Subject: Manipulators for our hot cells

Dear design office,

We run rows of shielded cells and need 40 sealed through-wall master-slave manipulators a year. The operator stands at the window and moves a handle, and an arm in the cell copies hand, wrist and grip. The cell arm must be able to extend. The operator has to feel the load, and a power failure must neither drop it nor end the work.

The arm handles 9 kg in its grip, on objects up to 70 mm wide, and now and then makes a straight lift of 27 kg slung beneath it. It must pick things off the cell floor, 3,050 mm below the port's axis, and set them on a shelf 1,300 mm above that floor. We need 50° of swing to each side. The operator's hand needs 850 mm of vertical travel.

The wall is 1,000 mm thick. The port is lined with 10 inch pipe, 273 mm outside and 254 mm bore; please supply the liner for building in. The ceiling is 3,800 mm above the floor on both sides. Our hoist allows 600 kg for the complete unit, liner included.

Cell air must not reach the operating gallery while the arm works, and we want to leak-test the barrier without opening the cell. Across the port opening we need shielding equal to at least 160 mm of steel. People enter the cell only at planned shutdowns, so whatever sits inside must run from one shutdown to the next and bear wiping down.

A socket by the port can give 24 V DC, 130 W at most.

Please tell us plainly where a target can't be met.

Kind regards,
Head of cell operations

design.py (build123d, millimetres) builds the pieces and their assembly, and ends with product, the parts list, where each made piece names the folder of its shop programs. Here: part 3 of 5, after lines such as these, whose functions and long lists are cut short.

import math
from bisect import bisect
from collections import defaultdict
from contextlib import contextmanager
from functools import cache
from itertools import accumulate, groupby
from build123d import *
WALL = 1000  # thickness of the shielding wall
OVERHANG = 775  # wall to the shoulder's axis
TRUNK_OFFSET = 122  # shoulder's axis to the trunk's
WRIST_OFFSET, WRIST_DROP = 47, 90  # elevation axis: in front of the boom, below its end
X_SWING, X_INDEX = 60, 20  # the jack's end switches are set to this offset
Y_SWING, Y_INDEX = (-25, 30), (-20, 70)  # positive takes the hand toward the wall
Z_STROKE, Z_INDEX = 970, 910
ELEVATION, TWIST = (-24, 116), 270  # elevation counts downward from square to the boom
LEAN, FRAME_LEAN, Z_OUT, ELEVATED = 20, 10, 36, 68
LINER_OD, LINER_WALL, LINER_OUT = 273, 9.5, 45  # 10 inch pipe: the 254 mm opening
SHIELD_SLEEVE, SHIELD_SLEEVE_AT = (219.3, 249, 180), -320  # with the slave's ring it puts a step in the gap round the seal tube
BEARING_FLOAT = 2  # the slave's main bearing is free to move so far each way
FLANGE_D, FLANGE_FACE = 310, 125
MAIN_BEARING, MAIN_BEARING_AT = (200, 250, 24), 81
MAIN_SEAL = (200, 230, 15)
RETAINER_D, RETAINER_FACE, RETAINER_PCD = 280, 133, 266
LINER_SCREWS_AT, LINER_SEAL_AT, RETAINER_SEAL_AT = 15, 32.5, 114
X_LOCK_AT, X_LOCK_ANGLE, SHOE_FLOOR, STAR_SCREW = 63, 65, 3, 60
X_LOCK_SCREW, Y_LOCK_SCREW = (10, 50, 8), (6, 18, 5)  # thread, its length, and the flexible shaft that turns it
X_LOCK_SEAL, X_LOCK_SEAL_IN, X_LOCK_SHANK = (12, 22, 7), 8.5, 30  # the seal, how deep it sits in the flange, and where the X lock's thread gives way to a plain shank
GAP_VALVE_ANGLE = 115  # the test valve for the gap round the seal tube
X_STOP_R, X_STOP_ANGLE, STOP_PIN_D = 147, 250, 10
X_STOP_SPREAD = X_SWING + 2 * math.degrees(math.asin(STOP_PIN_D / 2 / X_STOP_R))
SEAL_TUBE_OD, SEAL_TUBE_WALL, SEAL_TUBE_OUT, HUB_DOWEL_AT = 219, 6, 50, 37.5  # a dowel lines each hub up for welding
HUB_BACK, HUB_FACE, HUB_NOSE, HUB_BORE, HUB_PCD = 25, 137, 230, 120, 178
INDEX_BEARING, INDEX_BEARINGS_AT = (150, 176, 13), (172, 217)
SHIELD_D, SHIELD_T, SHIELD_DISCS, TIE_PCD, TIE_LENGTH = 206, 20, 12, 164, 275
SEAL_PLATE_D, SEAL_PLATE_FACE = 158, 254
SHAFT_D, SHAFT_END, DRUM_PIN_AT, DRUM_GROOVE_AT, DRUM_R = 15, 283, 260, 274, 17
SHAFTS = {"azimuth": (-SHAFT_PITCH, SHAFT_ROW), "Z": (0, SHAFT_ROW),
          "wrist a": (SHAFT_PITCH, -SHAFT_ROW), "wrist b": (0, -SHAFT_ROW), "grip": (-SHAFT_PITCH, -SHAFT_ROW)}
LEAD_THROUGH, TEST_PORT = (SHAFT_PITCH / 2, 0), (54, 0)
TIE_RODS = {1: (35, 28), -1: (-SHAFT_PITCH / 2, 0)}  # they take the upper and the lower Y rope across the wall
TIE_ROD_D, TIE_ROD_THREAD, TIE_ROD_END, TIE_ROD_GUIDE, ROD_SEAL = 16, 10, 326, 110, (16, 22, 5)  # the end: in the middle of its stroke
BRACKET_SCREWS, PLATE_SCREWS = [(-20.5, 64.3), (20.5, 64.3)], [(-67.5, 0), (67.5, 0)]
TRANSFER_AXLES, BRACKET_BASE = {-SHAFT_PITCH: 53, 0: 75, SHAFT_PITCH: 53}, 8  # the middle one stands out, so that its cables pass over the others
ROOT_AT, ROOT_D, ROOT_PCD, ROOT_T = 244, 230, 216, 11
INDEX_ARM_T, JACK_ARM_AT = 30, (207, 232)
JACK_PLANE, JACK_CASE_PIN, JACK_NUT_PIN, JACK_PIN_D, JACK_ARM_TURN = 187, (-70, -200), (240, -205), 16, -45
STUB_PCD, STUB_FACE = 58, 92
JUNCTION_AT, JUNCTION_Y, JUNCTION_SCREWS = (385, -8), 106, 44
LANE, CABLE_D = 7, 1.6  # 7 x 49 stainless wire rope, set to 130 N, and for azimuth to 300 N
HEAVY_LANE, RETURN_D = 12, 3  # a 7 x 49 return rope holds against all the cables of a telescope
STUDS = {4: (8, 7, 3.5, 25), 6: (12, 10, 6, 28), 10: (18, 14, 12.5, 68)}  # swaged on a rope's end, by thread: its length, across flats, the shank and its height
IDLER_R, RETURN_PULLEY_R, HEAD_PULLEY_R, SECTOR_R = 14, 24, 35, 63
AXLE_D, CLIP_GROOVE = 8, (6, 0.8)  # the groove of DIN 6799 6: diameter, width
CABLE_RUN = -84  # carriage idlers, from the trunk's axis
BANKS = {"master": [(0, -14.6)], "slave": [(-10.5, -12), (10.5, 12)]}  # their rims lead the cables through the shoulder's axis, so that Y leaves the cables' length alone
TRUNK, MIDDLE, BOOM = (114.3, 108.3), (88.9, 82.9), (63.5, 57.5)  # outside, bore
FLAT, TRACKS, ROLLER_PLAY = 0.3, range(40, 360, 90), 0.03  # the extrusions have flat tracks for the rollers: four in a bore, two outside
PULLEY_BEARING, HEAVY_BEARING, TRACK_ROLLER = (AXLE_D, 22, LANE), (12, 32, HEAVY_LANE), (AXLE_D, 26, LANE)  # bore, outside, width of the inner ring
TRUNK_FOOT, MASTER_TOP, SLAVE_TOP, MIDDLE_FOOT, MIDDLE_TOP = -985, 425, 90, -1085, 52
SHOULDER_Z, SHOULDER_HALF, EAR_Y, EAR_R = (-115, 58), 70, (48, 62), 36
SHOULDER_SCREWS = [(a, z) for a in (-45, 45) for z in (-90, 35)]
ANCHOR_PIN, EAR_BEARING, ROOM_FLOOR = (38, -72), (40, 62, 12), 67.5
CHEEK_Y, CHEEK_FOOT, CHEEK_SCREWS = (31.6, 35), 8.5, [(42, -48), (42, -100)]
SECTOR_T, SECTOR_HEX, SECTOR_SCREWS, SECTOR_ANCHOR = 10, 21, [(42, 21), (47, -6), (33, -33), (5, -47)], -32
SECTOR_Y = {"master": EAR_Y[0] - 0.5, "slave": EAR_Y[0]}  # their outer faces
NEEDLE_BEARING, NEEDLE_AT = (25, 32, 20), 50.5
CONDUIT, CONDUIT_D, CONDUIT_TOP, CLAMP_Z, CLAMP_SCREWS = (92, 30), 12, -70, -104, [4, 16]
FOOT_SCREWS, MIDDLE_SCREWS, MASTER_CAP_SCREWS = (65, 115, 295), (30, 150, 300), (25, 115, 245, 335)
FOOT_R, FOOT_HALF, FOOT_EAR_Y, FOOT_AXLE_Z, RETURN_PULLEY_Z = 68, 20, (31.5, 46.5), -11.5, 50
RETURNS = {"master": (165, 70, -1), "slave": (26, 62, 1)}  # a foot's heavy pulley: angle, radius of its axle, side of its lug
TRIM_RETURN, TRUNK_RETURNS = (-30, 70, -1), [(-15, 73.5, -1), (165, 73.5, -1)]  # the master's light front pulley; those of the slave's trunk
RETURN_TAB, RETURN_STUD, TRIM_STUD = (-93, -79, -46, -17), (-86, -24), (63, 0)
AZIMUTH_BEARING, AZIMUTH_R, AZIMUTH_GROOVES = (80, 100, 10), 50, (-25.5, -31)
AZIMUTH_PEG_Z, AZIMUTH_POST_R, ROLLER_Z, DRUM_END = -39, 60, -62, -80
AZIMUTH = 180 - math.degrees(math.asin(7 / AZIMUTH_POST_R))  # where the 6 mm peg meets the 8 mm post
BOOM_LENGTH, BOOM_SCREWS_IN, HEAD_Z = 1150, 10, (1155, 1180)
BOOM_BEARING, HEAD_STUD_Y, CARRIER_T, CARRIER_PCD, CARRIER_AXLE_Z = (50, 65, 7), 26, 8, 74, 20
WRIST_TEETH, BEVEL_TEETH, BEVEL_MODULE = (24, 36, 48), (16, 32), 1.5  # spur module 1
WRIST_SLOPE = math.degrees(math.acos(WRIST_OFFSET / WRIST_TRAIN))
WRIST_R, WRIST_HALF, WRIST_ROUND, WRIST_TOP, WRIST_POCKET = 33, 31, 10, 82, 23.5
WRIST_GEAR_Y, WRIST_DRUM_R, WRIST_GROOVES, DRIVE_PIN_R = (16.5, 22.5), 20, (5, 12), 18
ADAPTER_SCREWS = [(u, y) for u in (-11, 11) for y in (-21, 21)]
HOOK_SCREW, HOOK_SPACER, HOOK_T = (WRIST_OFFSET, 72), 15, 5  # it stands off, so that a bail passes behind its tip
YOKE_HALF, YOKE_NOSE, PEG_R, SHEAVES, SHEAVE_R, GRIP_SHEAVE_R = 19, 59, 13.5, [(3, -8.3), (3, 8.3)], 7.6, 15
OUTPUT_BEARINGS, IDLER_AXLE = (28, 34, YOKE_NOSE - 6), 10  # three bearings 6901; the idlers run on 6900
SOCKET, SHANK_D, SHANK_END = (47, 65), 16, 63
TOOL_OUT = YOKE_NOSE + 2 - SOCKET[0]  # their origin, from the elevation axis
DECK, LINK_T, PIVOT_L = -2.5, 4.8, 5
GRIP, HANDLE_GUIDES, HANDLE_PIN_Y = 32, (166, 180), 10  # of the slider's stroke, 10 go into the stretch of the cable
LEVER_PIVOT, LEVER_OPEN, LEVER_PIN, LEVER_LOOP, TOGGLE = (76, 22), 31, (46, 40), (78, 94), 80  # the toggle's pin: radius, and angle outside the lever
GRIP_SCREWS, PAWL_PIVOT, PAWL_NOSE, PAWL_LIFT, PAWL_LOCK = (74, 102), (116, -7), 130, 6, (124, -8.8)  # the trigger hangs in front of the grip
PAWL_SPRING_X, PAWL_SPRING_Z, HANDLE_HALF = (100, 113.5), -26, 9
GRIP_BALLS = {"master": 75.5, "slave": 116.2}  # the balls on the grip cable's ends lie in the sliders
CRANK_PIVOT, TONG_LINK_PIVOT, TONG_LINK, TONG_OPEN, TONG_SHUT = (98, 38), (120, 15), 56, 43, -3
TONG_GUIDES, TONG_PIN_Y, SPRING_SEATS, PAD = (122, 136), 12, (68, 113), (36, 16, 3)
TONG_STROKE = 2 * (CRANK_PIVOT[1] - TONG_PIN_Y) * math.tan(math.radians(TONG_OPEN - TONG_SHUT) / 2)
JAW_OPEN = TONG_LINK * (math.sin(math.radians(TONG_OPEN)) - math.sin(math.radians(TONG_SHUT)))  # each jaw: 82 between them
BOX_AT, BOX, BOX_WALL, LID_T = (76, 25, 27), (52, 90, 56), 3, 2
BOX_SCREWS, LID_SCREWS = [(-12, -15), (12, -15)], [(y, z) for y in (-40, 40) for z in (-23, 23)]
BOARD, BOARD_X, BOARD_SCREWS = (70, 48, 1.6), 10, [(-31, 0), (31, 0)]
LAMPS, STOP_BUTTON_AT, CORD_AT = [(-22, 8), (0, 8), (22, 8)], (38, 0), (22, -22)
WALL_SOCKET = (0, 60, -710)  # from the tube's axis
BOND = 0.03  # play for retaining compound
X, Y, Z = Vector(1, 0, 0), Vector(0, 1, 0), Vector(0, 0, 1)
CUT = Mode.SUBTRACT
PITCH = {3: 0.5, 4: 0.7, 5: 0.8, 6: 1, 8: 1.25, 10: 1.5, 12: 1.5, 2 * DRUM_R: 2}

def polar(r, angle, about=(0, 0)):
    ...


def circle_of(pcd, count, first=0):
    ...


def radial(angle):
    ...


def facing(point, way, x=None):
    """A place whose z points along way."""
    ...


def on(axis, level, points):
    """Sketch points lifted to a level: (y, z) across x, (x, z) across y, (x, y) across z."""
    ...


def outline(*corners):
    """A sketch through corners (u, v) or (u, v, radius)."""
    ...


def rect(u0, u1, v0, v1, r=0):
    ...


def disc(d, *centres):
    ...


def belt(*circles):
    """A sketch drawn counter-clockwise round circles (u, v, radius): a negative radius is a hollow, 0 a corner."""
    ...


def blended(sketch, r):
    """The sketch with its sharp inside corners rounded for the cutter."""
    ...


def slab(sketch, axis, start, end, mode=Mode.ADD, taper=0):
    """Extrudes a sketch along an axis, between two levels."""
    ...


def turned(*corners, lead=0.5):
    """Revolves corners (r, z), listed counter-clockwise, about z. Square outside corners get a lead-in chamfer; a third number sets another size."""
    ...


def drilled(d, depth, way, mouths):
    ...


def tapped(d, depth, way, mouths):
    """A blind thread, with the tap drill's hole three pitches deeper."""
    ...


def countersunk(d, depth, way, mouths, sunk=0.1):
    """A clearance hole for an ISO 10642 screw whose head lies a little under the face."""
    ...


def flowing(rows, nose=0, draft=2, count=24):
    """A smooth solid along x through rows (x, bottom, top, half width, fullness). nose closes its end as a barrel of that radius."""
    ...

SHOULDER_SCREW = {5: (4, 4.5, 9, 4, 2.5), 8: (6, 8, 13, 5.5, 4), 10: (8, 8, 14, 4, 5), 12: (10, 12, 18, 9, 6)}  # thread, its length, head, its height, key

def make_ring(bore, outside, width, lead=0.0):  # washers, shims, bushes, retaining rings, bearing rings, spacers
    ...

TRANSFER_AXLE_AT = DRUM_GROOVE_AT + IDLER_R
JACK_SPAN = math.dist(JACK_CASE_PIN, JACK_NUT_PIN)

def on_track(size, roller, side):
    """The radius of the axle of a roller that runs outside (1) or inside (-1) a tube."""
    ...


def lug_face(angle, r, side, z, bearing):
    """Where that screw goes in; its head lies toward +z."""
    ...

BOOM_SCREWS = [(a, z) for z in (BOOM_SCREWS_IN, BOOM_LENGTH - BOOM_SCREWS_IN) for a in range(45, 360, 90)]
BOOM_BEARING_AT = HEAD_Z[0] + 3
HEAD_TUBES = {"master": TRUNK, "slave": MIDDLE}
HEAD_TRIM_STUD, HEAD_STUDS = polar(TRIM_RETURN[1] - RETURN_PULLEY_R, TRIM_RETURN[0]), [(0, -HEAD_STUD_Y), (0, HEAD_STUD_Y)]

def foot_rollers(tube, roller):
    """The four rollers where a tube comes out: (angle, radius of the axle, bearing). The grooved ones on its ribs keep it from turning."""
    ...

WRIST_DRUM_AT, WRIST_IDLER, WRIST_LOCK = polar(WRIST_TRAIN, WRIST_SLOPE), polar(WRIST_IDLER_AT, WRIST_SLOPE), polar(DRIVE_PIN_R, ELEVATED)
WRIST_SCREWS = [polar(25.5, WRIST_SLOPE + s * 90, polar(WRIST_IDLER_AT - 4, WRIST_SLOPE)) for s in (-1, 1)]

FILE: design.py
@cache
def make_output_shaft():
    seat_at, start, end, r = OUTPUT_BEARINGS[0], SOCKET[0] + TOOL_OUT, SHANK_END + TOOL_OUT, SHANK_D / 2 - 0.02
    with BuildPart() as shaft:
        turned((2.5, 17.6, 0), (5 - BOND / 2, 17.6), (5 - BOND / 2, seat_at), (6.005, seat_at, 0.3), (6.005, YOKE_NOSE), (7.5, YOKE_NOSE, 0), (7.5, start), (r, start, 0), (r, end), (2.5, end, 0), lead=0.4)
        slab(rect(-6, 6, -6, -4.2), "z", 17, seat_at, CUT)  # flat for the pinion
        slab(rect(-9, 9, -9, -7), "z", start + 4, end - 4, CUT)  # flat for the set screw
    return shaft.part


@cache
def make_sheave(r, bore):  # for the 1.2 mm grip cable
    with BuildPart() as sheave:
        turned((bore / 2, -1.4), (r + 0.4, -1.4), (r + 0.4, -0.65), (r - 0.6, -0.65), (r - 0.6, 0.65), (r + 0.4, 0.65), (r + 0.4, 1.4), (bore / 2, 1.4), lead=0)
    return sheave.part


@cache
def make_load_hook():
    with BuildPart() as hook:
        slab(belt((0, 0, 9), (17, -78, 26), (36, -62, 5), (18, -78, -9)) - disc(6.6), "z", 0, HOOK_T)
    return hook.part


def make_hook_spacer():
    return make_ring(6.5, 18, HOOK_SPACER)


# ======================================================================== Handle and tong
LINK_LOW, LINK_HIGH = DECK + 0.1, DECK + 0.1 + LINK_T
LEVER_KNEE = polar(LEVER_PIN[0], LEVER_OPEN + LEVER_PIN[1], LEVER_PIVOT)
HANDLE_PIN_X = LEVER_KNEE[0] + math.sqrt(TOGGLE ** 2 - (LEVER_KNEE[1] - HANDLE_PIN_Y) ** 2)
TONG_PIN_X = CRANK_PIVOT[0] + TONG_STROKE / 2
PLATE_UNDER = -12


def both_sides(*points):
    return [(x, s * y) for x, y in points for s in (-1, 1)]


def shank_socket(end, cable_way, guides):
    """The block that slips over the wrist's shank."""
    slab(rect(SOCKET[0], end, -14, 14), "z", PLATE_UNDER, 12)
    drilled(SHANK_D, SHANK_END - SOCKET[0], X, [(SOCKET[0], 0, 0)])
    drilled(cable_way, end - SOCKET[0], X, [(SOCKET[0], 0, 0)])
    drilled(5, 6, Z, [(55, 0, PLATE_UNDER)])
    drilled(4, DECK - PLATE_UNDER, -Z, [(x, 0, DECK) for x in guides])


@cache
def make_handle_frame():
    x, y = LEVER_PIVOT
    side = [(SOCKET[0], 14), (SOCKET[1] + 1, 14, 7.5), (x - 7, y + 7, 5), (x + 8, y + 7, 6), (108, HANDLE_HALF, 10), (HANDLE_GUIDES[1] + 8, HANDLE_HALF, 5)]
    with BuildPart() as frame:
        slab(outline(*[(c[0], -c[1], *c[2:]) for c in side], *side[::-1]), "z", PLATE_UNDER, DECK)
        shank_socket(SOCKET[1], 3, HANDLE_GUIDES)
        slab(belt((PAWL_PIVOT[0] - 6, 0, 2.53), (PAWL_NOSE + 2, 0, 2.53)), "z", PLATE_UNDER, DECK, CUT)  # for the pawl
        drilled(3, 2 * HANDLE_HALF, -Y, on("y", HANDLE_HALF, [PAWL_PIVOT]))
        drilled(3, HANDLE_HALF, -Y, on("y", HANDLE_HALF, [PAWL_LOCK]))
        drilled(4, DECK - PLATE_UNDER, -Z, on("z", DECK, both_sides(LEVER_PIVOT)))
        countersunk(4, DECK - PLATE_UNDER, -Z, [(x, 0, DECK) for x in GRIP_SCREWS])
    return frame.part


def guide_slot(start, end):
    return belt((start, 0, 2.53), (end, 0, 2.53))


RATCHET_PITCH, RATCHET_SLOPE, RATCHET_GAP = 1, 30, 0.25  # the gap lets the pawl swing out
RATCHET_DEPTH = RATCHET_PITCH * math.tan(math.radians(RATCHET_SLOPE))
RATCHET = [PAWL_NOSE + RATCHET_GAP - k * RATCHET_PITCH for k in range(GRIP // RATCHET_PITCH + 1)]  # the teeth's faces


@cache
def make_handle_slider():
    start = SOCKET[1] + 2
    side = [(start, 7, 2), (HANDLE_PIN_X - 6, 7, 3), (HANDLE_PIN_X - 6, 15, 3), (HANDLE_PIN_X + 5, 15, 3), (HANDLE_PIN_X + 5, 7, 3), (HANDLE_GUIDES[1] + 7, 7, 3)]
    teeth = [p for x in RATCHET for p in ((x, LINK_LOW + RATCHET_DEPTH), (x - RATCHET_PITCH, LINK_LOW))]
    with BuildPart() as slider:
        slab(outline(*[(x, -y, r) for x, y, r in side], *side[::-1]) - guide_slot(HANDLE_GUIDES[0] - GRIP, HANDLE_GUIDES[1]), "z", LINK_LOW, LINK_HIGH)
        slab(outline((RATCHET[0], LINK_LOW - 1), *teeth, (teeth[-1][0], LINK_LOW - 1)), "y", -7, 7, CUT)  # ratchet of the grip lock
        drilled(4, LINK_T, Z, on("z", LINK_LOW, both_sides((HANDLE_PIN_X, HANDLE_PIN_Y))))
        drilled(1.5, GRIP_BALLS["master"] - start, X, [(start, 0, 0)])
        drilled(3.5, LINK_T, Z, [(GRIP_BALLS["master"], 0, LINK_LOW)])
    return slider.part


@cache
def make_pawl():  # with its finger trigger, and a heel that meets the grip; the pivot is the origin
    x, z = PAWL_NOSE - PAWL_PIVOT[0], LINK_LOW + RATCHET_DEPTH * (1 - RATCHET_GAP / RATCHET_PITCH) - 0.01 - PAWL_PIVOT[1]
    floor, spring, heel = PAWL_SPRING_X[1] - PAWL_PIVOT[0], PAWL_SPRING_Z - PAWL_PIVOT[1], -5.45
    spring_seat = [(floor - 1.5, spring + 2.9), (floor, spring + 2.9, 0.8), (floor, spring - 2.9, 0.8), (floor - 1.5, spring - 2.9)]
    with BuildPart() as pawl:
        slab(outline((x, z), (x - 2.8, z - 2, 2), (heel, 3.6, 3), (heel, -8), *spring_seat, (-1, -31, 1.5), (3.5, -31, 1.5), (2, -20, 12), (3, -4.8, 4), (x - 3, -4.8, 2), (x, 0, 2)), "z", -LINK_T / 2, LINK_T / 2)
        drilled(3.03, LINK_T, Z, [(0, 0, -LINK_T / 2)])
    return pawl.part


@cache
def make_finger_lever():  # the toggle passes over its screws; the other side's lever is turned over
    knee = polar(*LEVER_PIN)
    with BuildPart() as lever:
        slab(belt((0, 0, 6), (LEVER_LOOP[1] + 2, 0, 4.5), (56, 19, -14), (*knee, 5)), "z", -LINK_T / 2, LINK_T / 2)
        drilled(5, LINK_T, Z, [(0, 0, -LINK_T / 2)])
        drilled(4, LINK_T, Z, [(*knee, -LINK_T / 2)])
        for side in (-1, 1):
            countersunk(3, LINK_T, -Z * side, [(x, 0, side * LINK_T / 2) for x in LEVER_LOOP])
    return lever.part


@cache
def make_link(length):
    with BuildPart() as link:
        slab(belt((0, 0, 4.8), (length, 0, 4.8)), "z", -LINK_T / 2, LINK_T / 2)
        drilled(5, LINK_T, Z, [(0, 0, -LINK_T / 2), (length, 0, -LINK_T / 2)])
    return link.part


@cache
def make_finger_loop():  # it hangs under z = 0
    start, end = LEVER_LOOP[0] - 9, LEVER_LOOP[1] + 9
    with BuildPart() as loop:
        slab(belt((0, -20, 13), (0, -28, 13)) + rect(-6, 6, -10, 0), "x", start, end)
        slab(belt((0, -21, 10.5), (0, -28, 10.5)), "x", start, end, CUT)
        drilled(4, 6.5, -Z, [(x, 0, 0) for x in LEVER_LOOP])  # for heat-set inserts
    return loop.part


GRIP_ROWS = [(0, -22, 22, 13, 3.5), (14, -21, 16, 13, 2.8), (45, -28, 14, 16, 2.4), (80, -35, 5, 15, 2.4), (104, -40, -4, 13, 2.6)]
GRIP_TOP = Vector(sum(GRIP_SCREWS) / 2, 0, PLATE_UNDER)
SELECTOR_AT, ROCKER_AT, GRIP_CORD_AT = GRIP_TOP + Vector(-20, 0, -GRIP_ROWS[-1][0]), GRIP_TOP + Vector(13, 0, -34), GRIP_TOP + Vector(-36, 0, -82)


@cache
def make_pistol_grip():
    with BuildPart() as grip:
        add(Plane(origin=GRIP_TOP, x_dir=-Z, z_dir=X) * flowing(GRIP_ROWS, draft=0, count=10))
        drilled(16, 16, Z, [SELECTOR_AT])
        drilled(13, 76, Vector(0.21, 0, 1).normalized(), [SELECTOR_AT + Z * 2])  # the leads' way
        slab(rect(-6.5, 6.5, ROCKER_AT.Z - 10, ROCKER_AT.Z + 10), "x", ROCKER_AT.X, ROCKER_AT.X + 6, CUT)
        slab(rect(-4.5, 4.5, ROCKER_AT.Z - 7, ROCKER_AT.Z + 7), "x", ROCKER_AT.X - 18, ROCKER_AT.X, CUT)
        drilled(4.6, 8, X, [(PAWL_SPRING_X[0], 0, PAWL_SPRING_Z)])
        drilled(7, 20, X, [GRIP_CORD_AT - X * 2])  # for the cord's grommet
        drilled(5, 10, -Z, [(x, 0, PLATE_UNDER) for x in GRIP_SCREWS])  # for heat-set inserts
    return grip.part


@cache
def make_selector():  # bought: off, X, Y, Z; the knob points to +z
    with BuildPart() as switch:
        turned((0, -16), (7.9, -16), (7.9, 0), (10, 0), (10, 2), (7, 2), (6, 12), (0, 12), lead=0.4)
        slab(rect(-9, 9, -1.5, 1.5), "z", 2, 13)
    return switch.part


@cache
def make_rocker():  # bought; its face looks to +z
    with BuildPart() as switch:
        slab(rect(-7.03, 7.03, -4.5, 4.5), "z", -11, 0)
        slab(rect(-9.5, 9.5, -6, 6, 1), "z", 0, 2)
        slab(outline((-6, 2), (6, 2), (6, 7), (0, 4.5), (-6, 7)), "y", -4, 4)
    return switch.part


TONG_PIVOTS = both_sides(CRANK_PIVOT, TONG_LINK_PIVOT)


@cache
def make_tong_body():
    x, y = CRANK_PIVOT
    side = [(SOCKET[0], 14), (SPRING_SEATS[0] + 4, 14, 6), (x - 6, y + 8, 6), (x + 8, y + 8, 6), (TONG_LINK_PIVOT[0] + 10, 20, 8), (TONG_GUIDES[1] + 10, 8, 5)]
    with BuildPart() as body:
        slab(outline(*[(c[0], -c[1], *c[2:]) for c in side], *side[::-1]), "z", PLATE_UNDER, DECK)
        shank_socket(SPRING_SEATS[0], 5, TONG_GUIDES)
        slab(disc(10, *TONG_PIVOTS), "z", DECK, LINK_HIGH)
        slab(rect(SPRING_SEATS[0], SPRING_SEATS[1] + 4, -5.3, 5.3, 2.6), "z", DECK - 2.5, DECK, CUT)  # trough for the spring
        drilled(4, LINK_HIGH - PLATE_UNDER, Z, on("z", PLATE_UNDER, TONG_PIVOTS))
    return body.part


@cache
def make_tong_slider():  # the spring lies between its ears, on its tongue
    x, ear = SPRING_SEATS[1], TONG_PIN_Y + 5
    side = [(x - 3, 1.4, 0.5), (x, 1.4, 1.55), (x, 6.2, 1.55), (TONG_PIN_X - 5, 6.2, 2), (TONG_PIN_X - 5, ear, 3), (TONG_PIN_X + 5, ear, 3), (TONG_PIN_X + 5, 11, 3), (TONG_PIN_X + 9, 7, 3),
            (TONG_GUIDES[1] + TONG_STROKE + 7, 7, 3)]
    with BuildPart() as slider:
        slab(outline(*[(c[0], -c[1], *c[2:]) for c in side], *side[::-1]) - guide_slot(TONG_GUIDES[0], TONG_GUIDES[1] + TONG_STROKE), "z", LINK_LOW, LINK_HIGH)
        drilled(4, LINK_T, Z, on("z", LINK_LOW, both_sides((TONG_PIN_X, TONG_PIN_Y))))
        drilled(1.3, GRIP_BALLS["slave"] - x + 3, X, [(x - 3, 0, 0)])
        drilled(3.2, LINK_T, Z, [(GRIP_BALLS["slave"], 0, LINK_LOW)])
    return slider.part


CRANK_TAIL = -90 - (TONG_OPEN + TONG_SHUT) / 2


@cache
def make_bell_crank():
    arm = CRANK_PIVOT[1] - TONG_PIN_Y
    near, far = polar(arm - 0.5, CRANK_TAIL), polar(math.hypot(arm, TONG_STROKE / 2) + 0.3, CRANK_TAIL)
    with BuildPart() as crank:
        slab(blended(belt((0, 0, 6), (TONG_LINK, 0, 4.8)) + belt((0, 0, 6), (*far, 4.8)), 3) - belt((*near, 2.53), (*far, 2.53)), "z", -LINK_T / 2, LINK_T / 2)
        drilled(5, LINK_T, Z, [(0, 0, -LINK_T / 2), (TONG_LINK, 0, -LINK_T / 2)])
    return crank.part


JAW_PINS = [polar(TONG_LINK, TONG_OPEN, p) for p in (CRANK_PIVOT, TONG_LINK_PIVOT)]
FINGER = (JAW_PINS[1][0] + 7, JAW_PINS[1][0] + 7 + PAD[0])


@cache
def make_jaw():  # as it stands open
    face = JAW_OPEN + PAD[2]
    with BuildPart() as jaw:
        slab(belt((*JAW_PINS[0], 5.5), (JAW_PINS[1][0] - 3, face + 5, 4), (FINGER[0], face, 0), (FINGER[1], face, 0), (FINGER[1] - 2, face + 3, 2)), "z", -PAD[1] / 2, PAD[1] / 2)
        for side in (-1, 1):
            slab(rect(100, FINGER[0], 30, 90), "z", side * LINK_T / 2, side * PAD[1], CUT)
        drilled(4, LINK_T, Z, on("z", -LINK_T / 2, JAW_PINS))
    return jaw.part


@cache
def make_jaw_pad():
    with BuildPart() as pad:
        slab(rect(0, PAD[0], -PAD[1] / 2, PAD[1] / 2, 2), "z", 0, PAD[2])
    return pad.part


TONG_SPRING = (9.6, 0.9, SPRING_SEATS[1] - SPRING_SEATS[0])  # outside, wire, fitted length
PAWL_SPRING = (4, 0.4, PAWL_SPRING_X[1] - PAWL_SPRING_X[0])


def make_spring(outside, wire, length):
    return make_ring(outside - 2 * wire, outside, length)


# ======================================================================== Lamp box
CONDUIT_IN_BOX = (CONDUIT[0] - BOX_AT[0] + 8, CONDUIT[1] - BOX_AT[1])
CONDUIT_AT = (BOX_AT[0] + CONDUIT_IN_BOX[0], CONDUIT[1])
CONDUIT_FOOT = TRUNK_FOOT + BOX_AT[2] + BOX[2] / 2 - 2


@cache
def make_lamp_box():
    deep, wide, high = BOX[0], BOX[1] / 2, BOX[2] / 2
    room = rect(-wide + BOX_WALL, wide - BOX_WALL, -high + BOX_WALL, high - BOX_WALL)
    with BuildPart() as box:
        slab(rect(-wide, wide, -high, high, 5), "x", 0, deep)
        hollow = room - disc(9, *LID_SCREWS)
        slab(hollow.face().fillet_2d(5.2, hollow.vertices()), "x", BOARD_X, deep, CUT)
        slab(rect(BOARD_SCREWS[0][0] + 3.5, BOARD_SCREWS[1][0] - 3.5, -high + BOX_WALL, high - BOX_WALL, 5.2), "x", BOX_WALL + 1, BOARD_X, CUT)  # leaves two ledges for the board
        drilled(3, BOARD_X, -X, on("x", BOARD_X, BOARD_SCREWS))
        tapped(3, 8, -X, on("x", deep, LID_SCREWS))
        drilled(5.5, BOX_WALL + 1, X, on("x", 0, BOX_SCREWS))
        drilled(CONDUIT_D + 0.1, 2, -Z, [(*CONDUIT_IN_BOX, high)])
        drilled(9, BOX_WALL, -Z, [(*CONDUIT_IN_BOX, high)])
        drilled(12.2, BOX_WALL, Z, [(*CORD_AT, -high)])
        drilled(16.5, BOX_WALL, -Y, [(STOP_BUTTON_AT[0], wide, STOP_BUTTON_AT[1])])
    return box.part


@cache
def make_box_lid():
    with BuildPart() as lid:
        slab(rect(-BOX[1] / 2, BOX[1] / 2, -BOX[2] / 2, BOX[2] / 2, 5) - disc(3.4, *LID_SCREWS) - disc(10.3, *LAMPS), "z", 0, LID_T)
    return lid.part

@cache
def make_relay_board():
    with BuildPart() as board:
        slab(rect(-BOARD[0] / 2, BOARD[0] / 2, -BOARD[1] / 2, BOARD[1] / 2, 6) - disc(3.2, *BOARD_SCREWS), "z", 0, BOARD[2])
    return board.part


@cache
def make_lamp():  # bought, M10 x 1
    with BuildPart() as lamp:
        turned((0, -12), (5, -12), (5, 0), (7, 0), (7, 2), (5.5, 5), (3, 6.5), (0, 7), lead=0)
    return lamp.part


@cache
def make_stop_button():  # bought, M16 x 1
    with BuildPart() as button:
        turned((0, -18), (8, -18), (8, 0), (10, 0), (10, 6), (6, 6), (6, 10), (14, 10), (14, 16), (9, 19), (0, 20), lead=0.4)
    return button.part


@cache
def make_conduit():
    return make_ring(CONDUIT_D - 3, CONDUIT_D, CONDUIT_TOP - CONDUIT_FOOT)


@cache
def make_conduit_clip():
    u, y = CONDUIT_AT
    with BuildPart() as clamp:
        slab(outline((SHOULDER_HALF, -2), (SHOULDER_HALF + 6, -2), (SHOULDER_HALF + 6, y - 8, 3), (u + 10, y - 8, 5), (u + 10, y + 8, 5), (SHOULDER_HALF, y + 8)) - disc(CONDUIT_D + 0.2, CONDUIT_AT), "z", -6, 6)
        drilled(4.5, 6, X, on("x", SHOULDER_HALF, [(y, 0) for y in CLAMP_SCREWS]))
        drilled(4, 6, -X, [(u + 10, y, 0)])
    return clamp.part


# ======================================================================== Layout
places, bodies, steps = defaultdict(list), defaultdict(list, wall=[]), [[]]
joins, joints, stops, loops, couples, springs, cables, drives, tools, carries = ([] for _ in range(10))
TONG_TIP = Rot(0, LEAN, 0) * Pos(-TRUNK_OFFSET - WRIST_OFFSET, 0, MIDDLE_FOOT + DRUM_END - Z_OUT - WRIST_DROP) * Rot(0, -ELEVATED, 0) * Pos(-TOOL_OUT - FINGER[1], 0, -PAD[1] / 2)
HEIGHT = -TONG_TIP.position.Z  # the lowest point lies at z = 0; the cell's floor is 3050 under the tube's axis
ENDS = {"master": Pos(0, 0, HEIGHT), "slave": Pos(-WALL, 0, HEIGHT) * Rot(0, 0, 180)}
ARMS = {end: ENDS[end] * Pos(OVERHANG, 0, 0) * Rot(0, lean, 0) for end, lean in (("master", LEAN), ("slave", -LEAN))}
RINGS = {end: frame * Plane.YZ.location for end, frame in ENDS.items()}
TRUNKS = {end: frame * Pos(TRUNK_OFFSET, 0, 0) for end, frame in ARMS.items()}
FEET = {"master": TRUNKS["master"] * Pos(0, 0, TRUNK_FOOT), "slave": TRUNKS["slave"] * Pos(0, 0, MIDDLE_FOOT)}
HEADS = {end: frame * Pos(0, 0, DRUM_END - Z_OUT) for end, frame in FEET.items()}
BOOMS = {end: HEADS[end] * Rot(0, 0, turn) for end, turn in (("master", 0), ("slave", 180))}
WRISTS = {end: frame * Pos(-WRIST_OFFSET, 0, -WRIST_DROP) for end, frame in BOOMS.items()}
TOOLS = {end: frame * Rot(0, 0, 180) * Rot(0, ELEVATED, 0) for end, frame in WRISTS.items()}
HANDS = {end: frame * Pos(TOOL_OUT, 0, 0) for end, frame in TOOLS.items()}
BALANCE = ENDS["master"] * Pos(OVERHANG, 0, 0) * Rot(0, FRAME_LEAN, 0)
FORKS, SLEEVES, BACK = {"master": "overhang", "slave": "seal tube"}, {"master": "master arm", "slave": "middle tube"}, {"master": -1, "slave": 1}
SIDES = {"a": 1, "b": -1}
BEARINGS = {"61840": MAIN_BEARING, "15013": INDEX_BEARING, "61816": AZIMUTH_BEARING, "61810": BOOM_BEARING, "61908": EAR_BEARING, "6805": (25, 37, 7), "6002": (15, 32, 9),
            "6802": (15, 24, 5), "6901": (12, 24, 6), "6900": (10, 22, 6), "688": (8, 16, 5), "686": (6, 13, 5)}
PULLEYS = {"Idler": (IDLER_R,), "Return pulley": (RETURN_PULLEY_R,), "Head pulley": (HEAD_PULLEY_R,), "Heavy pulley": (RETURN_PULLEY_R, HEAVY_BEARING, RETURN_D, 2)}
RUNNERS = {PULLEY_BEARING: "Pulley bearing", HEAVY_BEARING: "Heavy bearing", TRACK_ROLLER: "Track roller"}


def point(frame, *p):
    return (frame * Pos(*p)).position


def toward(frame, way):
    return point(frame, way) - frame.position


def xyz(v):
    return [round(c, 10) + 0 for c in v]


def place(body, name, at):
    places[name].append(at)
    bodies[body].append(f"{name}-{len(places[name])}")
    return bodies[body][-1]


def step(copies, frame, way, travel):
    steps[-1].append({"put": list(copies), "from": xyz(toward(frame, way)), "travel": travel})


def put(body, name, *spots, way=Z, travel=30, into=None, join="press"):
    """Places copies of a piece, each coming from a way in its own axes."""
    copies = [place(body, name, at) for at in spots]
    for _, same in groupby(zip(spots, copies), key=lambda pair: xyz(toward(pair[0], way))):
        frames, names = zip(*same)
        step(names, frames[0], way, travel)
    joins.extend([copy, into, join] for copy in copies if into)
    return copies[0] if len(copies) == 1 else copies


def put_along(body, name, at, *moves):
    """Places a copy whose way in has several moves, given from its place outward."""
    steps[-1].append({"put": [place(body, name, at)], "path": [xyz(move) for move in moves]})
    return bodies[body][-1]


@contextmanager
def built_aside(frame, way, travel):
    """What is put in this block is built on the bench, and then goes in as one."""
    steps.append([])
    yield
    done = steps.pop()
    name = f"with {done[0].get('group') or done[0]['put'][0]}".replace("with with", "round")
    steps[-1].append({"group": name, "steps": done})
    step(["@" + name], frame, way, travel)


def screws(body, kind, d, length, frame, way, points):
    """All screws but the locks go in with thread locker"""
    return put(body, f"{kind} screw M{d}x{length}", *[frame * facing(p, way) for p in points], travel=length + 2)


def radial_screws(body, kind, d, length, frame, r, spots):
    return put(body, f"{kind} screw M{d}x{length}", *[frame * facing(radial(a) * r + Z * z, radial(a)) for a, z in spots], travel=length + 2)


def dog_screws(body, d, length, frame, tube, spots):
    return put(body, f"Dog screw M{d}x{length}", *[frame * facing(radial(a) * (tube[0] / 2) + Z * z, radial(a)) for a, z in spots], travel=length + 22)


def shoulder_screws(body, d, length, *spots):
    return put(body, f"Shoulder screw {d}x{length}", *spots, travel=length + SHOULDER_SCREW[d][1] + 2)


def dowels(body, d, length, into, *spots):
    return put(body, f"Dowel {d}x{length}", *spots, travel=length + 2, into=into)


def studs(body, d, *spots):
    return put(body, f"Rope stud M{d}", *spots, travel=STUDS[d][0] + 2)


def bearing(size, at, inner, outer, seat=None, journal=None, way=Z, travel=15):
    rings = place(inner, f"Inner ring {size}", at), place(outer, f"Outer ring {size}", at)
    step(rings, at, way, travel)
    joins.extend([ring, mate, "press"] for ring, mate in zip(rings, (journal, seat)) if mate)
    return rings


def pulley(body, name, at, bearing=PULLEY_BEARING):
    wheel = put(body, name, at, travel=10)
    put(body, RUNNERS[bearing], at, travel=bearing[2] + 3, into=wheel)


def lane_frame(frame, u, y, z):
    """A place on an axle that lies along y."""
    return frame * facing((u, y, z), Y, X)


def bank(body, name, frame, u, z, lanes, way, travel=60, spacers=()):
    """Pulleys and spacers (start, length) are stacked and slipped between their cheeks."""
    with built_aside(frame, way, travel):
        for y, length in sorted([(y, 0) for y in lanes] + list(spacers)):
            if length:
                put(body, f"Axle spacer {length:g}", lane_frame(frame, u, y, z), travel=10)
            else:
                pulley(body, name, lane_frame(frame, u, y, z))


def e_clips(body, at, *grooves):
    put(body, "E-clip", *[at * Pos(0, 0, z + 0.05) for z in grooves], way=-X, travel=12)


def axle(body, frame, u, z, grip, middle=0, clip=Z, way=Y):
    at = frame * facing((u, middle, z), way, -clip)
    put(body, f"Axle {grip}", at, travel=grip + 8)
    e_clips(body, at, -grip / 2 - CLIP_GROOVE[1], grip / 2)


def wheel_on_screw(body, name, at, bearing=PULLEY_BEARING, way=Z, travel=60, sideways=False):
    """at: the face that the screw goes into. With no name, the bearing itself is the roller. sideways: the screw is brought to its axis the wheel's way."""
    bore, _, lane = bearing
    if name:
        with built_aside(at, way, travel):
            pulley(body, name, at * Pos(0, 0, lane / 2), bearing)
    else:
        put(body, RUNNERS[bearing], at * Pos(0, 0, lane / 2), way=way, travel=travel)
    if sideways:
        put_along(body, f"Shoulder screw {bore}x{lane}", at, toward(at, Z * (lane + SHOULDER_SCREW[bore][1] + 1)), toward(at, way * travel))
    else:
        shoulder_screws(body, bore, lane, at)


def fit_rollers(body, frame, rollers, side, z):
    for angle, r, bearing in rollers:
        wheel_on_screw(body, "Guide roller" if angle % 180 == 90 else None, frame * lug_face(angle, r, side, z, bearing), bearing, X)


def lanes(count):
    return [LANE * (k - (count - 1) / 2) for k in range(count)]


def joint(kind, name, on, frame, axis, span=None, moves=None, **more):
    joints.append({"name": name, "type": kind, "on": on, "moves": moves or name, "at": xyz(frame.position), "axis": xyz(toward(frame, axis)),
                   **({"range": [round(v, 2) for v in span]} if span else {}), **more})


def stop(name, at, *between):
    stops.append({"joint": name, "at": round(at, 2), "between": list(between)})


def loop(first, second, frame, axis, **more):
    loops.append({"between": [first, second], "at": xyz(frame.position), "axis": xyz(toward(frame, axis)), **more})


def by_cable(follows, drive, ratio):
    couples.append({"follows": follows, "drive": drive, "ratio": ratio, "cable": True})


def by_teeth(follows, drive, ratio, *between):
    couples.append({"follows": follows, "drive": drive, "ratio": ratio, "between": list(between)})


def lock(name, on, at, copy, work, backed_off, d=8):
    """A clamp screw, drawn tight."""
    joint("screw", name, on, at, Z, (0, backed_off), pitch=PITCH[d])
    stop(name, 0, copy, work)
    return {"holds_by": [copy, work], "after": {name: backed_off}}


# ------------------------------------------------------------------------ Wall unit
def fit_seal_tube():
    body, near, far = "seal tube", RINGS["master"], RINGS["slave"]
    ties, back = circle_of(TIE_PCD, 3, 90), -WALL - HUB_BACK
    with built_aside(near, Z, WALL + 400):
        far_hub = put(body, "Hub", far)
        put(body, f"Threaded rod {TIE_LENGTH}", *[far * Pos(x, y, HUB_BACK + 18) for x, y in ties], way=-Z)
        for k in range(SHIELD_DISCS):
            last = put(body, "Shield disc", near * Pos(0, 0, back + k * SHIELD_T), travel=300)
        put(body, "Flange nut", *[near * Pos(x, y, back + SHIELD_DISCS * SHIELD_T) for x, y in ties])
        put(body, "Shield bar", near * Pos(*LEAD_THROUGH, back + SHIELD_DISCS * SHIELD_T), into=last, join="weld")
        tube = put(body, "Seal tube", near, travel=WALL, into=far_hub, join="weld")
        put(body, "Shield sleeve", far * Pos(0, 0, SHIELD_SLEEVE_AT), way=-Z, travel=WALL, into=tube, join="weld")
        near_hub = put(body, "Hub", near, into=tube, join="weld")
        for ring, hub in ((near, near_hub), (far, far_hub)):
            dowels(body, 6, 14, hub, ring * facing((0, SEAL_TUBE_OD / 2 - 14.2, HUB_DOWEL_AT), Y))
    return {"master": near_hub, "slave": far_hub}


def fit_flange(end, hub):
    ring, pins, master = RINGS[end], [], end == "master"
    face = ring * Pos(0, 0, 0 if master else BEARING_FLOAT)
    with built_aside(ring, Z, HUB_NOSE + 10):
        flange = put("wall", f"{end.title()} flange", ring)
        put("wall", "Flange O-ring", ring * Pos(0, 0, LINER_SEAL_AT), way=-Z, travel=40, into=flange)
        if master:
            pins = put("wall", "Stop pin", *[ring * Pos(*polar(X_STOP_R, X_STOP_ANGLE + s * X_STOP_SPREAD), FLANGE_FACE - 20) for s in (-1, 1)], into=flange, join="glue")
            put("wall", "Lock lip seal", X_LOCK * facing((FLANGE_D / 2 - X_LOCK_SEAL_IN, 0, 0), X), into=flange)
            put("wall", "Test valve", ring * Rot(0, 0, GAP_VALVE_ANGLE) * Pos(0, 0, X_LOCK_AT) * facing((FLANGE_D / 2 - 0.5, 0, 0), X), travel=10)
    radial_screws("wall", "Set", 10, 16, ring, LINER_OD / 2 + 16, [(a, LINER_SCREWS_AT) for a in range(0, 360, 90)])
    bearing("61840", ring * Pos(0, 0, MAIN_BEARING_AT), "seal tube", "wall", flange if master else None, hub, travel=160)
    with built_aside(ring, Z, 130):
        retainer = put("wall", "Seal retainer", face)
        put("wall", "Main lip seal", face * Pos(0, 0, FLANGE_FACE - MAIN_SEAL[2]), way=-Z, into=retainer)
        put("wall", "Retainer O-ring", face * Pos(0, 0, RETAINER_SEAL_AT), way=-Z, travel=15)
    screws("wall", "Button", 6, 16, face, Z, on("z", RETAINER_FACE, circle_of(RETAINER_PCD, 8, 22.5)))
    return pins


X_LOCK = RINGS["master"] * Rot(0, 0, X_LOCK_ANGLE) * Pos(0, 0, X_LOCK_AT)
X_LOCK_TIP = X_LOCK * facing((SEAL_TUBE_OD / 2 + SHOE_FLOOR, 0, 0), X, Y)


def fit_x_index(hub, pins, shoe):
    ring, (first, second) = RINGS["master"], INDEX_BEARINGS_AT
    held = lock("X lock", "wall", X_LOCK_TIP, put("X lock", "X lock screw", X_LOCK_TIP, travel=X_LOCK_SCREW[1]), shoe, 120, d=X_LOCK_SCREW[0])
    joint("hinge", "X", "wall", ring, Z, (-X_SWING, X_SWING), "seal tube", **held | {"holds_by": [shoe, hub]})
    with built_aside(ring, Z, 110):
        arm = put("seal tube", "Index arm", ring)
        peg = put("seal tube", "Stop pin", ring * Pos(*polar(X_STOP_R, X_STOP_ANGLE), HUB_FACE - 10), way=-Z, into=arm, join="glue")
    for at, pin in zip((-X_SWING, X_SWING), pins):
        stop("X", at, peg, pin)
    screws("seal tube", "Cap", 8, 35, ring, Z, on("z", HUB_FACE + INDEX_ARM_T - 9, circle_of(HUB_PCD, 8, 22.5)))
    run = Vector(*JACK_NUT_PIN) - Vector(*JACK_CASE_PIN)
    case_at, nut_at = (ring * facing((*pin, JACK_PLANE), Z, run) for pin in (JACK_CASE_PIN, JACK_NUT_PIN))
    case, screw, nut = place("jack", "Jack case", case_at), place("jack", "Jack screw", case_at), place("jack nut", "Jack nut", nut_at)
    step([case, screw, nut], ring, Z, 70)
    put("jack", "Circlip 16", case_at * Pos(0, 0, HUB_FACE - JACK_PLANE - 1.25), way=-Z, travel=6)
    with built_aside(ring, Z, 70):
        housing = put("overhang", "Index housing", ring)
        bearing("15013", ring * Pos(0, 0, first), "seal tube", "overhang", housing, hub, way=-Z)  # a sleeve through the housing then presses its inner ring onto the hub
        put("overhang", "Jack arm", ring * Rot(0, 0, JACK_ARM_TURN), way=-Z, travel=70)
    put("jack nut", "Circlip 16", nut_at * Pos(0, 0, JACK_ARM_AT[1] - JACK_PLANE + 0.25), travel=6)
    bearing("15013", ring * Pos(0, 0, second), "seal tube", "overhang", housing, hub, travel=30)
    joint("hinge", "X index", "seal tube", ring, Z, (-X_INDEX, X_INDEX), "overhang")  # it twists the cables; beyond 20 degrees some touch the Y ropes' jackets
    joint("hinge", "jack", "seal tube", case_at, Z)
    joint("slide", "jack nut", "jack", nut_at, X, [(Vector(*JACK_NUT_PIN).rotate(Axis.Z, a) - Vector(*JACK_CASE_PIN)).length - JACK_SPAN for a in (-X_INDEX, X_INDEX)], holds_by=[screw, nut])
    loop("jack nut", "overhang", nut_at, Z)
    drives.append({"joint": "X index", "by": [case, nut], "rated": 300, "peak": 400, "speed": 2.5})


GRIP_SIDES = {"master": 1, "slave": -1}  # the side of its drum on which the grip cable leaves


FRAME_SPAN = (Y_SWING[0] - LEAN, Y_INDEX[1])
ROPE_RATE = math.radians(SECTOR_R)  # mm a degree
TIE_ROD_AT = {row: RINGS["master"] * Pos(y, z, -WALL - TIE_ROD_END - row * ROPE_RATE * sum(FRAME_SPAN) / 2) for row, (y, z) in TIE_RODS.items()}
TIE_ROD_TIPS = {row: {"master": at * Pos(0, 0, WALL + 2 * TIE_ROD_END), "slave": at * Rot(180, 0, 0)} for row, at in TIE_ROD_AT.items()}
TIE_ROD_BODIES = {1: "upper tie rod", -1: "lower tie rod"}


def fit_seal_plate(end):
    body, ring = "seal tube", RINGS[end]
    spot = lambda y, z: ring * Pos(-BACK[end] * y, z, 0)
    with built_aside(ring, Z, 220):
        plate = put(body, f"{end.title()} seal plate", ring)
        put(body, "Plate O-ring", ring * Pos(0, 0, HUB_NOSE - 3.95), way=-Z, travel=8)
        put(body, "Shaft lip seal", *[spot(*at) * Pos(0, 0, SEAL_PLATE_FACE - 17) for at in SHAFTS.values()], travel=20, into=plate)
        for name, at in SHAFTS.items():
            bearing("6002", spot(*at) * Pos(0, 0, SEAL_PLATE_FACE - 9), f"{name} shaft", body, plate)
        put(body, "Tie rod guide", *[spot(*at) for at in TIE_RODS.values()], way=-Z, into=plate)
        put(body, "Tie rod seal", *[spot(*at) * Pos(0, 0, SEAL_PLATE_FACE - ROD_SEAL[2]) for at in TIE_RODS.values()], travel=10, into=plate)
        put(body, "Gland", spot(*LEAD_THROUGH) * Pos(0, 0, SEAL_PLATE_FACE), travel=12)
        if end == "master":
            put(body, "Test valve", spot(*TEST_PORT) * Pos(0, 0, SEAL_PLATE_FACE), travel=10)
    screws(body, "Cap", 6, 35, ring, Z, on("z", SEAL_PLATE_FACE, PLATE_SCREWS))


def fit_transfer():
    """Shafts and rods go in through the slave's plate, next to the shield; the master's plate goes on over their ends."""
    fit_seal_plate("slave")
    shafts = {name: put(f"{name} shaft", "Transfer shaft", RINGS["master"] * Pos(y, z, -WALL - SHAFT_END), way=-Z, travel=WALL + 2 * SHAFT_END + 10) for name, (y, z) in SHAFTS.items()}
    for row, body in TIE_ROD_BODIES.items():
        put(body, "Tie rod", TIE_ROD_AT[row], way=-Z, travel=WALL + 2 * TIE_ROD_END + 10)
        joint("slide", body, "seal tube", RINGS["master"] * Pos(*TIE_RODS[row], HUB_NOSE), Z * row, [a * ROPE_RATE for a in FRAME_SPAN])
    fit_seal_plate("master")
    for name, (y, z) in SHAFTS.items():
        body = f"{name} shaft"
        joint("hinge", body, "seal tube", RINGS["master"] * Pos(y, z, 0), Z)
        for end, ring in RINGS.items():
            drum = ring * Pos(-BACK[end] * y, z, 0)
            put(body, "Transfer drum", drum, travel=35)
            dowels(body, 5, 22, shafts[name], drum * facing((0, -math.copysign(11, z), DRUM_PIN_AT), Y * math.copysign(1, z)))
    for row, body in TIE_ROD_BODIES.items():
        studs(body, TIE_ROD_THREAD, *TIE_ROD_TIPS[row].values())
    for end, ring in RINGS.items():
        for at in (ring, ring * Rot(0, 0, 180)):
            put("seal tube", "Idler bracket", at, travel=50)
            screws("seal tube", "Cap", 6, 45, at, Z, on("z", SEAL_PLATE_FACE + BRACKET_BASE, BRACKET_SCREWS))
        for name, (y, z) in sorted(SHAFTS.items(), key=lambda shaft: -abs(shaft[1][0])):
            hand, level = -BACK[end], math.copysign(TRANSFER_AXLES[y], z)
            for side in (-1, 1):
                lane, idle = hand * (y + side * DRUM_R), name == "grip" and side != GRIP_SIDES[end]
                bank("seal tube", "Idler", ENDS[end], TRANSFER_AXLE_AT, level, [] if idle else [lane], X, 40, [(lane - LANE / 2, LANE)] if idle else [])
            axle("seal tube", ENDS[end], TRANSFER_AXLE_AT, level, 2 * DRUM_R + LANE, hand * y, X, Y * math.copysign(1, hand * y))


JUNCTION = ENDS["master"] * facing((JUNCTION_AT[0], JUNCTION_Y, JUNCTION_AT[1]), Y, X)


def fit_wall_unit():
    pipe = put("wall", "Wall tube", RINGS["master"])
    for end, ring in RINGS.items():
        put("wall", f"{end.title()} liner ring", ring, into=pipe, join="weld")
    put("wall", "Wall socket", ENDS["master"] * facing(WALL_SOCKET, X))
    hubs = fit_seal_tube()
    shoe = put("wall", "Lock shoe", X_LOCK, way=X)
    pins = {end: fit_flange(end, hub) for end, hub in hubs.items()}
    fit_x_index(hubs["master"], pins["master"], shoe)
    put("seal tube", "Slave housing", RINGS["slave"], travel=100)
    screws("seal tube", "Cap", 8, 30, RINGS["slave"], Z, on("z", HUB_FACE + 15, circle_of(HUB_PCD, 8, 22.5)))
    fit_transfer()
    for end, length in (("master", 45), ("slave", 20)):
        put(FORKS[end], "Overhang", ENDS[end], way=X, travel=80)
        for k in range(8):
            at = RINGS[end] * Rot(0, 0, 22.5 + 45 * k) * Pos(ROOT_PCD / 2, 0, ROOT_AT + ROOT_T)
            put_along(FORKS[end], f"Cap screw M6x{length}", at, toward(at, Z * (length + 6)), toward(at, X * 40))
    put("overhang", "Lead grommet", JUNCTION * Pos(0, 0, -24), into="Overhang-1")
    put("overhang", "Junction box", JUNCTION)
    screws("overhang", "Cap", 4, 12, JUNCTION, Z, [(s * JUNCTION_SCREWS / 2, 0, 6) for s in (-1, 1)])


# ------------------------------------------------------------------------ What both arms share
def fit_shoulder(end):
    body, arm = f"{end} arm", ARMS[end]
    put(body, f"{end.title()} trunk", TRUNKS[end])
    with built_aside(arm, Z, MASTER_TOP + 130):
        shoulder = put(body, "Shoulder" if end == "master" else "Slave shoulder", arm)
        for name, side in SIDES.items():
            put(body, f"Bank cheek {name}", arm, way=-X, travel=110)
            screws(body, "Cap", 6, 16, arm, -X, on("x", ROOM_FLOOR - CHEEK_FOOT, [(side * y, z) for y, z in CHEEK_SCREWS]))
        for x, z in BANKS[end]:
            bank(body, "Idler", arm, x, z, lanes(9), Z if z > 0 else -X)
            axle(body, arm, x, z, 2 * CHEEK_Y[1], clip=Z if z > 0 else -Z)
        dowels(body, AXLE_D, 120, shoulder, lane_frame(arm, ANCHOR_PIN[0], -60, ANCHOR_PIN[1]))
        for side in (-1, 1):
            bearing("61908", arm * facing((0, side * (EAR_Y[1] - EAR_BEARING[2]), 0), Y * side), FORKS[end], body, shoulder)
    dog_screws(body, 5, 30, TRUNKS[end], TRUNK, SHOULDER_SCREWS)
    return bodies[FORKS[end]][-2:]


def fit_foot(end, travel):
    body, drum_body, foot, back = SLEEVES[end], f"{end} azimuth drum", FEET[end], BACK[end]
    spun = foot * Rot(0, 0, 90 + 90 * back)
    with built_aside(foot, -Z, travel):
        bracket = put(body, f"{end.title()} foot", foot)
        post = put(body, "Dowel 8x35", foot * Pos(-back * AZIMUTH_POST_R, 0, -FOOT_HALF - 21), way=-Z, into=bracket)
        with built_aside(foot, -Z, 25):
            drum = put(drum_body, "Azimuth drum", spun)
            peg = dowels(drum_body, 6, 24, drum, spun * facing((10 - AZIMUTH_R, 0, AZIMUTH_PEG_Z), -X))
            fit_rollers(drum_body, spun, foot_rollers(BOOM, TRACK_ROLLER), -1, ROLLER_Z)
            bearing("61816", foot * Pos(0, 0, -FOOT_HALF), drum_body, body, bracket, drum, travel=20)
            put(drum_body, "Retaining ring 80", foot * Pos(0, 0, AZIMUTH_BEARING[2] - FOOT_HALF + 0.05), travel=8)
        u = -back * CABLE_RUN
        for y in (-AZIMUTH_R, AZIMUTH_R):
            bank(body, "Idler", foot, u, FOOT_AXLE_Z, [y], X * back)
        if end == "master":
            bank(body, "Idler", foot, u, FOOT_AXLE_Z, [-4 * LANE], -X, spacers=[(-3.5 * LANE + 0.1, 55.8)])
        axle(body, foot, u, FOOT_AXLE_Z, 2 * AZIMUTH_R + LANE)
    dog_screws(body, 5, 12, foot, HEAD_TUBES[end], [(a, 10) for a in FOOT_SCREWS])
    wheel_on_screw(body, "Heavy pulley", foot * lug_face(*RETURNS[end], RETURN_PULLEY_Z, HEAVY_BEARING), HEAVY_BEARING, X)
    if end == "master":
        wheel_on_screw(body, "Return pulley", foot * lug_face(*TRIM_RETURN, RETURN_PULLEY_Z, PULLEY_BEARING), way=X)
        studs(body, 6, foot * Pos(*RETURN_STUD, FOOT_HALF))
        studs(body, 4, foot * Pos(*TRIM_STUD, FOOT_HALF))
    return post, peg


def fit_boom(end):
    body, boom, head = f"{end} boom", BOOMS[end], HEADS[end]
    ring = BOOM_BEARING_AT + BOOM_BEARING[2] + 0.05
    with built_aside(boom, Z, BOOM_LENGTH + 400):
        tube = put(body, "Boom", boom)
        plug = put(body, "Boom plug", boom)
        radial_screws(body, "Flat", 3, 10, boom, BOOM[0] / 2 - 0.2, BOOM_SCREWS[4:])
        with built_aside(boom, Z, 25):
            guide = put(f"{end} head", f"{end.title()} boom head", head)
            bearing("61810", boom * Pos(0, 0, BOOM_BEARING_AT), body, f"{end} head", guide, plug, travel=25)
            put(f"{end} head", "Retaining ring 65", boom * Pos(0, 0, ring), travel=20)
        put(body, "Retaining ring 50", boom * Pos(0, 0, ring), travel=20)
        body, top = f"{end} head", head * Pos(0, 0, HEAD_Z[1])
        put(body, f"{end.title()} roller carrier", top)
        screws(body, "Cap", 3, 16, top, Z, on("z", CARRIER_T, circle_of(CARRIER_PCD, 4)))
        fit_rollers(body, top, [(a, on_track(HEAD_TUBES[end][1], PULLEY_BEARING, -1), PULLEY_BEARING) for a in TRACKS], 1, CARRIER_AXLE_Z)
        studs(body, 4, *[top * Pos(*at, CARRIER_T) for at in HEAD_STUDS])
        if end == "master":
            studs(body, 4, head * facing((*HEAD_TRIM_STUD, HEAD_Z[0]), -Z))
    return tube


def fit_differential(end):
    yoke_body, hand, tool = f"{end} yoke", "handle" if end == "master" else "tong", TOOLS[end]
    output, gears, trunnions = tool * facing((0, 0, 0), X, Y), {}, {}
    yoke = put(yoke_body, "Yoke", tool)
    put(yoke_body, "Yoke sheave", *[lane_frame(tool, x, 0, z) for x, z in SHEAVES], way=-X)
    dowels(yoke_body, 3, 16, yoke, *[lane_frame(tool, x, -8, z) for x, z in SHEAVES])
    pinion = put(hand, "Bevel pinion", output, way=X)
    with built_aside(output, Z, 45):  # the yoke is warmed to 80 C, so that the outer rings slide in with no load on the balls
        shaft = put(hand, "Output shaft", output, into=pinion, join="glue")
        for z in OUTPUT_BEARINGS[::-1]:
            bearing("6901", output * Pos(0, 0, z), hand, yoke_body, yoke, shaft, way=-Z, travel=45)
    twist = "twist" if end == "master" else "slave twist"
    for name, side in SIDES.items():
        body, gear_body, at = f"{end} wheel {name}", f"{end} gear {name}", tool * facing((0, 0, 0), -Y * side, X)
        trunnions[name] = put(yoke_body, "Trunnion", at, travel=12, into=yoke)
        with built_aside(at, Z, 30):
            wheel = put(body, "Bevel wheel", at)
            peg = put(body, "Twist peg", at * Pos(-PEG_R, 0, 6.5), way=-Z, travel=10, into=wheel)
            dowels(body, 3, 10, wheel, at * Pos(DRIVE_PIN_R, 0, WRIST_GEAR_Y[1] - 10))
            gears[name] = put(gear_body, "Differential gear", at, travel=10)
            for z in (12.5, 17.5):
                bearing("688", at * Pos(0, 0, z), yoke_body, body, wheel, trunnions[name])
        put(yoke_body, "Trunnion spacer", at * Pos(0, 0, WRIST_GEAR_Y[1]), travel=10)
        joint("hinge", body, yoke_body, at, Z)
        by_teeth(body, twist, -BEVEL_TEETH[0] / BEVEL_TEETH[1], wheel, pinion)
        joint("hinge", gear_body, f"{end} boom", at, Z)
        loop(gear_body, body, at * Pos(DRIVE_PIN_R, 0, sum(WRIST_GEAR_Y) / 2), Z)
        stop(twist, side * TWIST, peg, yoke)
    return yoke, gears, trunnions


def train_frame(end, side, at, teeth=None, sense=1):
    """A place on one of the wrist's gear axles: z points outward, x along the train, turned as elevation has turned a gear of so many teeth."""
    turn = sense * (180 + ELEVATED - WRIST_SLOPE) * WRIST_TEETH[2] / teeth if teeth else 0
    return WRISTS[end] * facing((at[0], 0, at[1]), Y * side, on("y", 0, [polar(1, WRIST_SLOPE + turn)])[0])


def fit_shell(end, name):
    """A half of the housing with its bearing and its idler."""
    body, side, idler_body = f"{end} boom", SIDES[name], f"{end} idler {name}"
    shell = put(body, f"Wrist shell {name}", WRISTS[end])
    race = bearing("688", train_frame(end, side, (0, 0)) * Pos(0, 0, WRIST_POCKET), f"{end} yoke", body, shell, way=-Z, travel=30)[0]
    at = train_frame(end, side, WRIST_IDLER, WRIST_TEETH[1], -1)
    with built_aside(at, -Z, 30):
        idler = put(idler_body, "Idler gear", at * Rot(0, 0, 180 / WRIST_TEETH[1]))
        bearing("6900", at * Pos(0, 0, WRIST_GEAR_Y[0]), body, idler_body, idler, travel=8)
    shoulder_screws(body, IDLER_AXLE, 6, at * facing((0, 0, WRIST_GEAR_Y[1]), -Z))
    joint("hinge", idler_body, body, at, Z)
    return shell, idler, race


def fit_wrist_drum(end, name):
    body, at = f"{end} drum {name}", train_frame(end, SIDES[name], WRIST_DRUM_AT, WRIST_TEETH[0])
    with built_aside(WRISTS[end], Y, 65):
        pinion = put(body, "Drum pinion", at)
        put(body, "Wrist drum", at, way=-Z, travel=20, into=pinion)
        for z, way in ((1.5, -Z), (WRIST_GEAR_Y[1] - 5, Z)):
            bearing("686", at * Pos(0, 0, z), f"{end} boom", body, pinion, way=way, travel=8)
    joint("hinge", body, f"{end} boom", at, Z)
    return pinion


WRIST_FREE = {f"wrist lock {name}": 2160 for name in SIDES}


def fit_wrist(end):
    body, wrist, boom, shells, idlers, pinions, races = f"{end} boom", WRISTS[end], BOOMS[end], {}, {}, {}, {}
    elevation, twist = ("elevation", "twist") if end == "master" else ("slave elevation", "slave twist")
    span = [a - ELEVATED for a in ELEVATION]
    parked = dict.fromkeys(("X", "X index", "Y", "Y index", "Z", "Z index", "azimuth"), 0) | WRIST_FREE
    joint("hinge", elevation, body, TOOLS[end], Y, span, f"{end} yoke", after=parked)
    joint("hinge", twist, f"{end} yoke", TOOLS[end], X, (-TWIST, TWIST), "handle" if end == "master" else "tong", after=parked)
    held = dict(zip(SIDES, joints[-2:]))
    with built_aside(boom, -Z, 25):
        shells["b"], idlers["b"], races["b"] = fit_shell(end, "b")
        dowels(body, 6, 60, shells["b"], lane_frame(wrist, WRIST_DRUM_AT[0], -30, WRIST_DRUM_AT[1]))
        pinions["b"] = fit_wrist_drum(end, "b")
        put(body, "Grip sheave", lane_frame(wrist, WRIST_DRUM_AT[0], 0, WRIST_DRUM_AT[1]), travel=35)
        pinions["a"] = fit_wrist_drum(end, "a")
        with built_aside(wrist, Y, 65):
            yoke, gears, trunnions = fit_differential(end)
        with built_aside(wrist, Y, 35):
            shells["a"], idlers["a"], races["a"] = fit_shell(end, "a")
        screws(body, "Cap", 4, 30, wrist, Y, on("y", WRIST_HALF - 10, WRIST_SCREWS))
        adapter = put(body, "Wrist adapter", boom)
        screws(body, "Cap", 4, 35, boom, Z, on("z", 18, ADAPTER_SCREWS))
    radial_screws(body, "Flat", 3, 10, boom, BOOM[0] / 2 - 0.2, BOOM_SCREWS[:4])
    if end == "master":
        for (name, side), (lock_name, backed_off) in zip(SIDES.items(), WRIST_FREE.items()):  # a screw in each differential gear: the two hold elevation and twist
            lock_at = wrist * facing((WRIST_LOCK[0], side * WRIST_HALF, WRIST_LOCK[1]), Y * side)
            screw = put(lock_name, "Knurled screw", lock_at, travel=14)
            lock(lock_name, body, lock_at, screw, shells[name], backed_off, d=4)
            held[name]["holds_by"] = [screw, gears[name]]
    for at in span:
        stop(elevation, at, yoke, shells["a"])
    for name in SIDES:
        joins.append([races[name], trunnions[name], "press"])
        train = list(zip((f"{end} {part} {name}" for part in ("drum", "idler", "gear")), WRIST_TEETH, (pinions[name], idlers[name], gears[name])))[::BACK[end]]
        for (drive, drive_teeth, driver), (follows, teeth, follower) in zip(train, train[1:]):
            by_teeth(follows, drive, -drive_teeth / teeth, follower, driver)
    return adapter


def join_telescope(end, post, peg, adapter, **held):
    azimuth, slide = ("azimuth", "Z") if end == "master" else ("slave azimuth", "slave Z")
    span = (-Z_OUT, Z_STROKE - Z_OUT)
    joint("hinge", azimuth, SLEEVES[end], FEET[end], Z, (-AZIMUTH, AZIMUTH), f"{end} azimuth drum", **held)
    joint("slide", slide, f"{end} azimuth drum", FEET[end], -Z, span, f"{end} boom", **held)
    joint("slide", f"{end} head", SLEEVES[end], BOOMS[end] * Pos(0, 0, HEAD_Z[0]), -Z, span)
    loop(f"{end} head", f"{end} boom", BOOMS[end] * Pos(0, 0, BOOM_BEARING_AT + BOOM_BEARING[2] / 2), Z)
    stop(slide, span[0], adapter, bodies[f"{end} azimuth drum"][0])
    for at in (-AZIMUTH, AZIMUTH):
        stop(azimuth, at, peg, post)


def fit_sectors(end, body, frame, way):
    return put(body, "Sector wheel", *[frame * facing((0, y, 0), -Y, X) for y in (SECTOR_Y[end], SECTOR_T - SECTOR_Y[end])], way=way, travel=150)


def hang(end, races):
    """Two stubs pass through the fork into the shoulder's bearings."""
    fork, stubs = FORKS[end], []
    for side, race in zip((-1, 1), races):
        at = ENDS[end] * facing((OVERHANG, 0, 0), Y * side, X)
        with built_aside(at, Z, 45):
            stubs.append(put(fork, "Pivot stub", at))
            if end == "master":
                put(fork, "Needle bearing", at * Pos(0, 0, NEEDLE_AT), way=-Z, into=stubs[-1])
        joins.append([race, stubs[-1], "press"])
        screws(fork, "Flat", 5, 16, at, Z, on("z", STUB_FACE - 0.1, circle_of(STUB_PCD, 4, 45)))
    return stubs


def plate_at(end, y, at=(0, 0)):
    """The place of a plate that is drawn in the arm's x and z, and lies from this y toward -y."""
    return ARMS[end] * facing((at[0], y, at[1]), -Y, X)
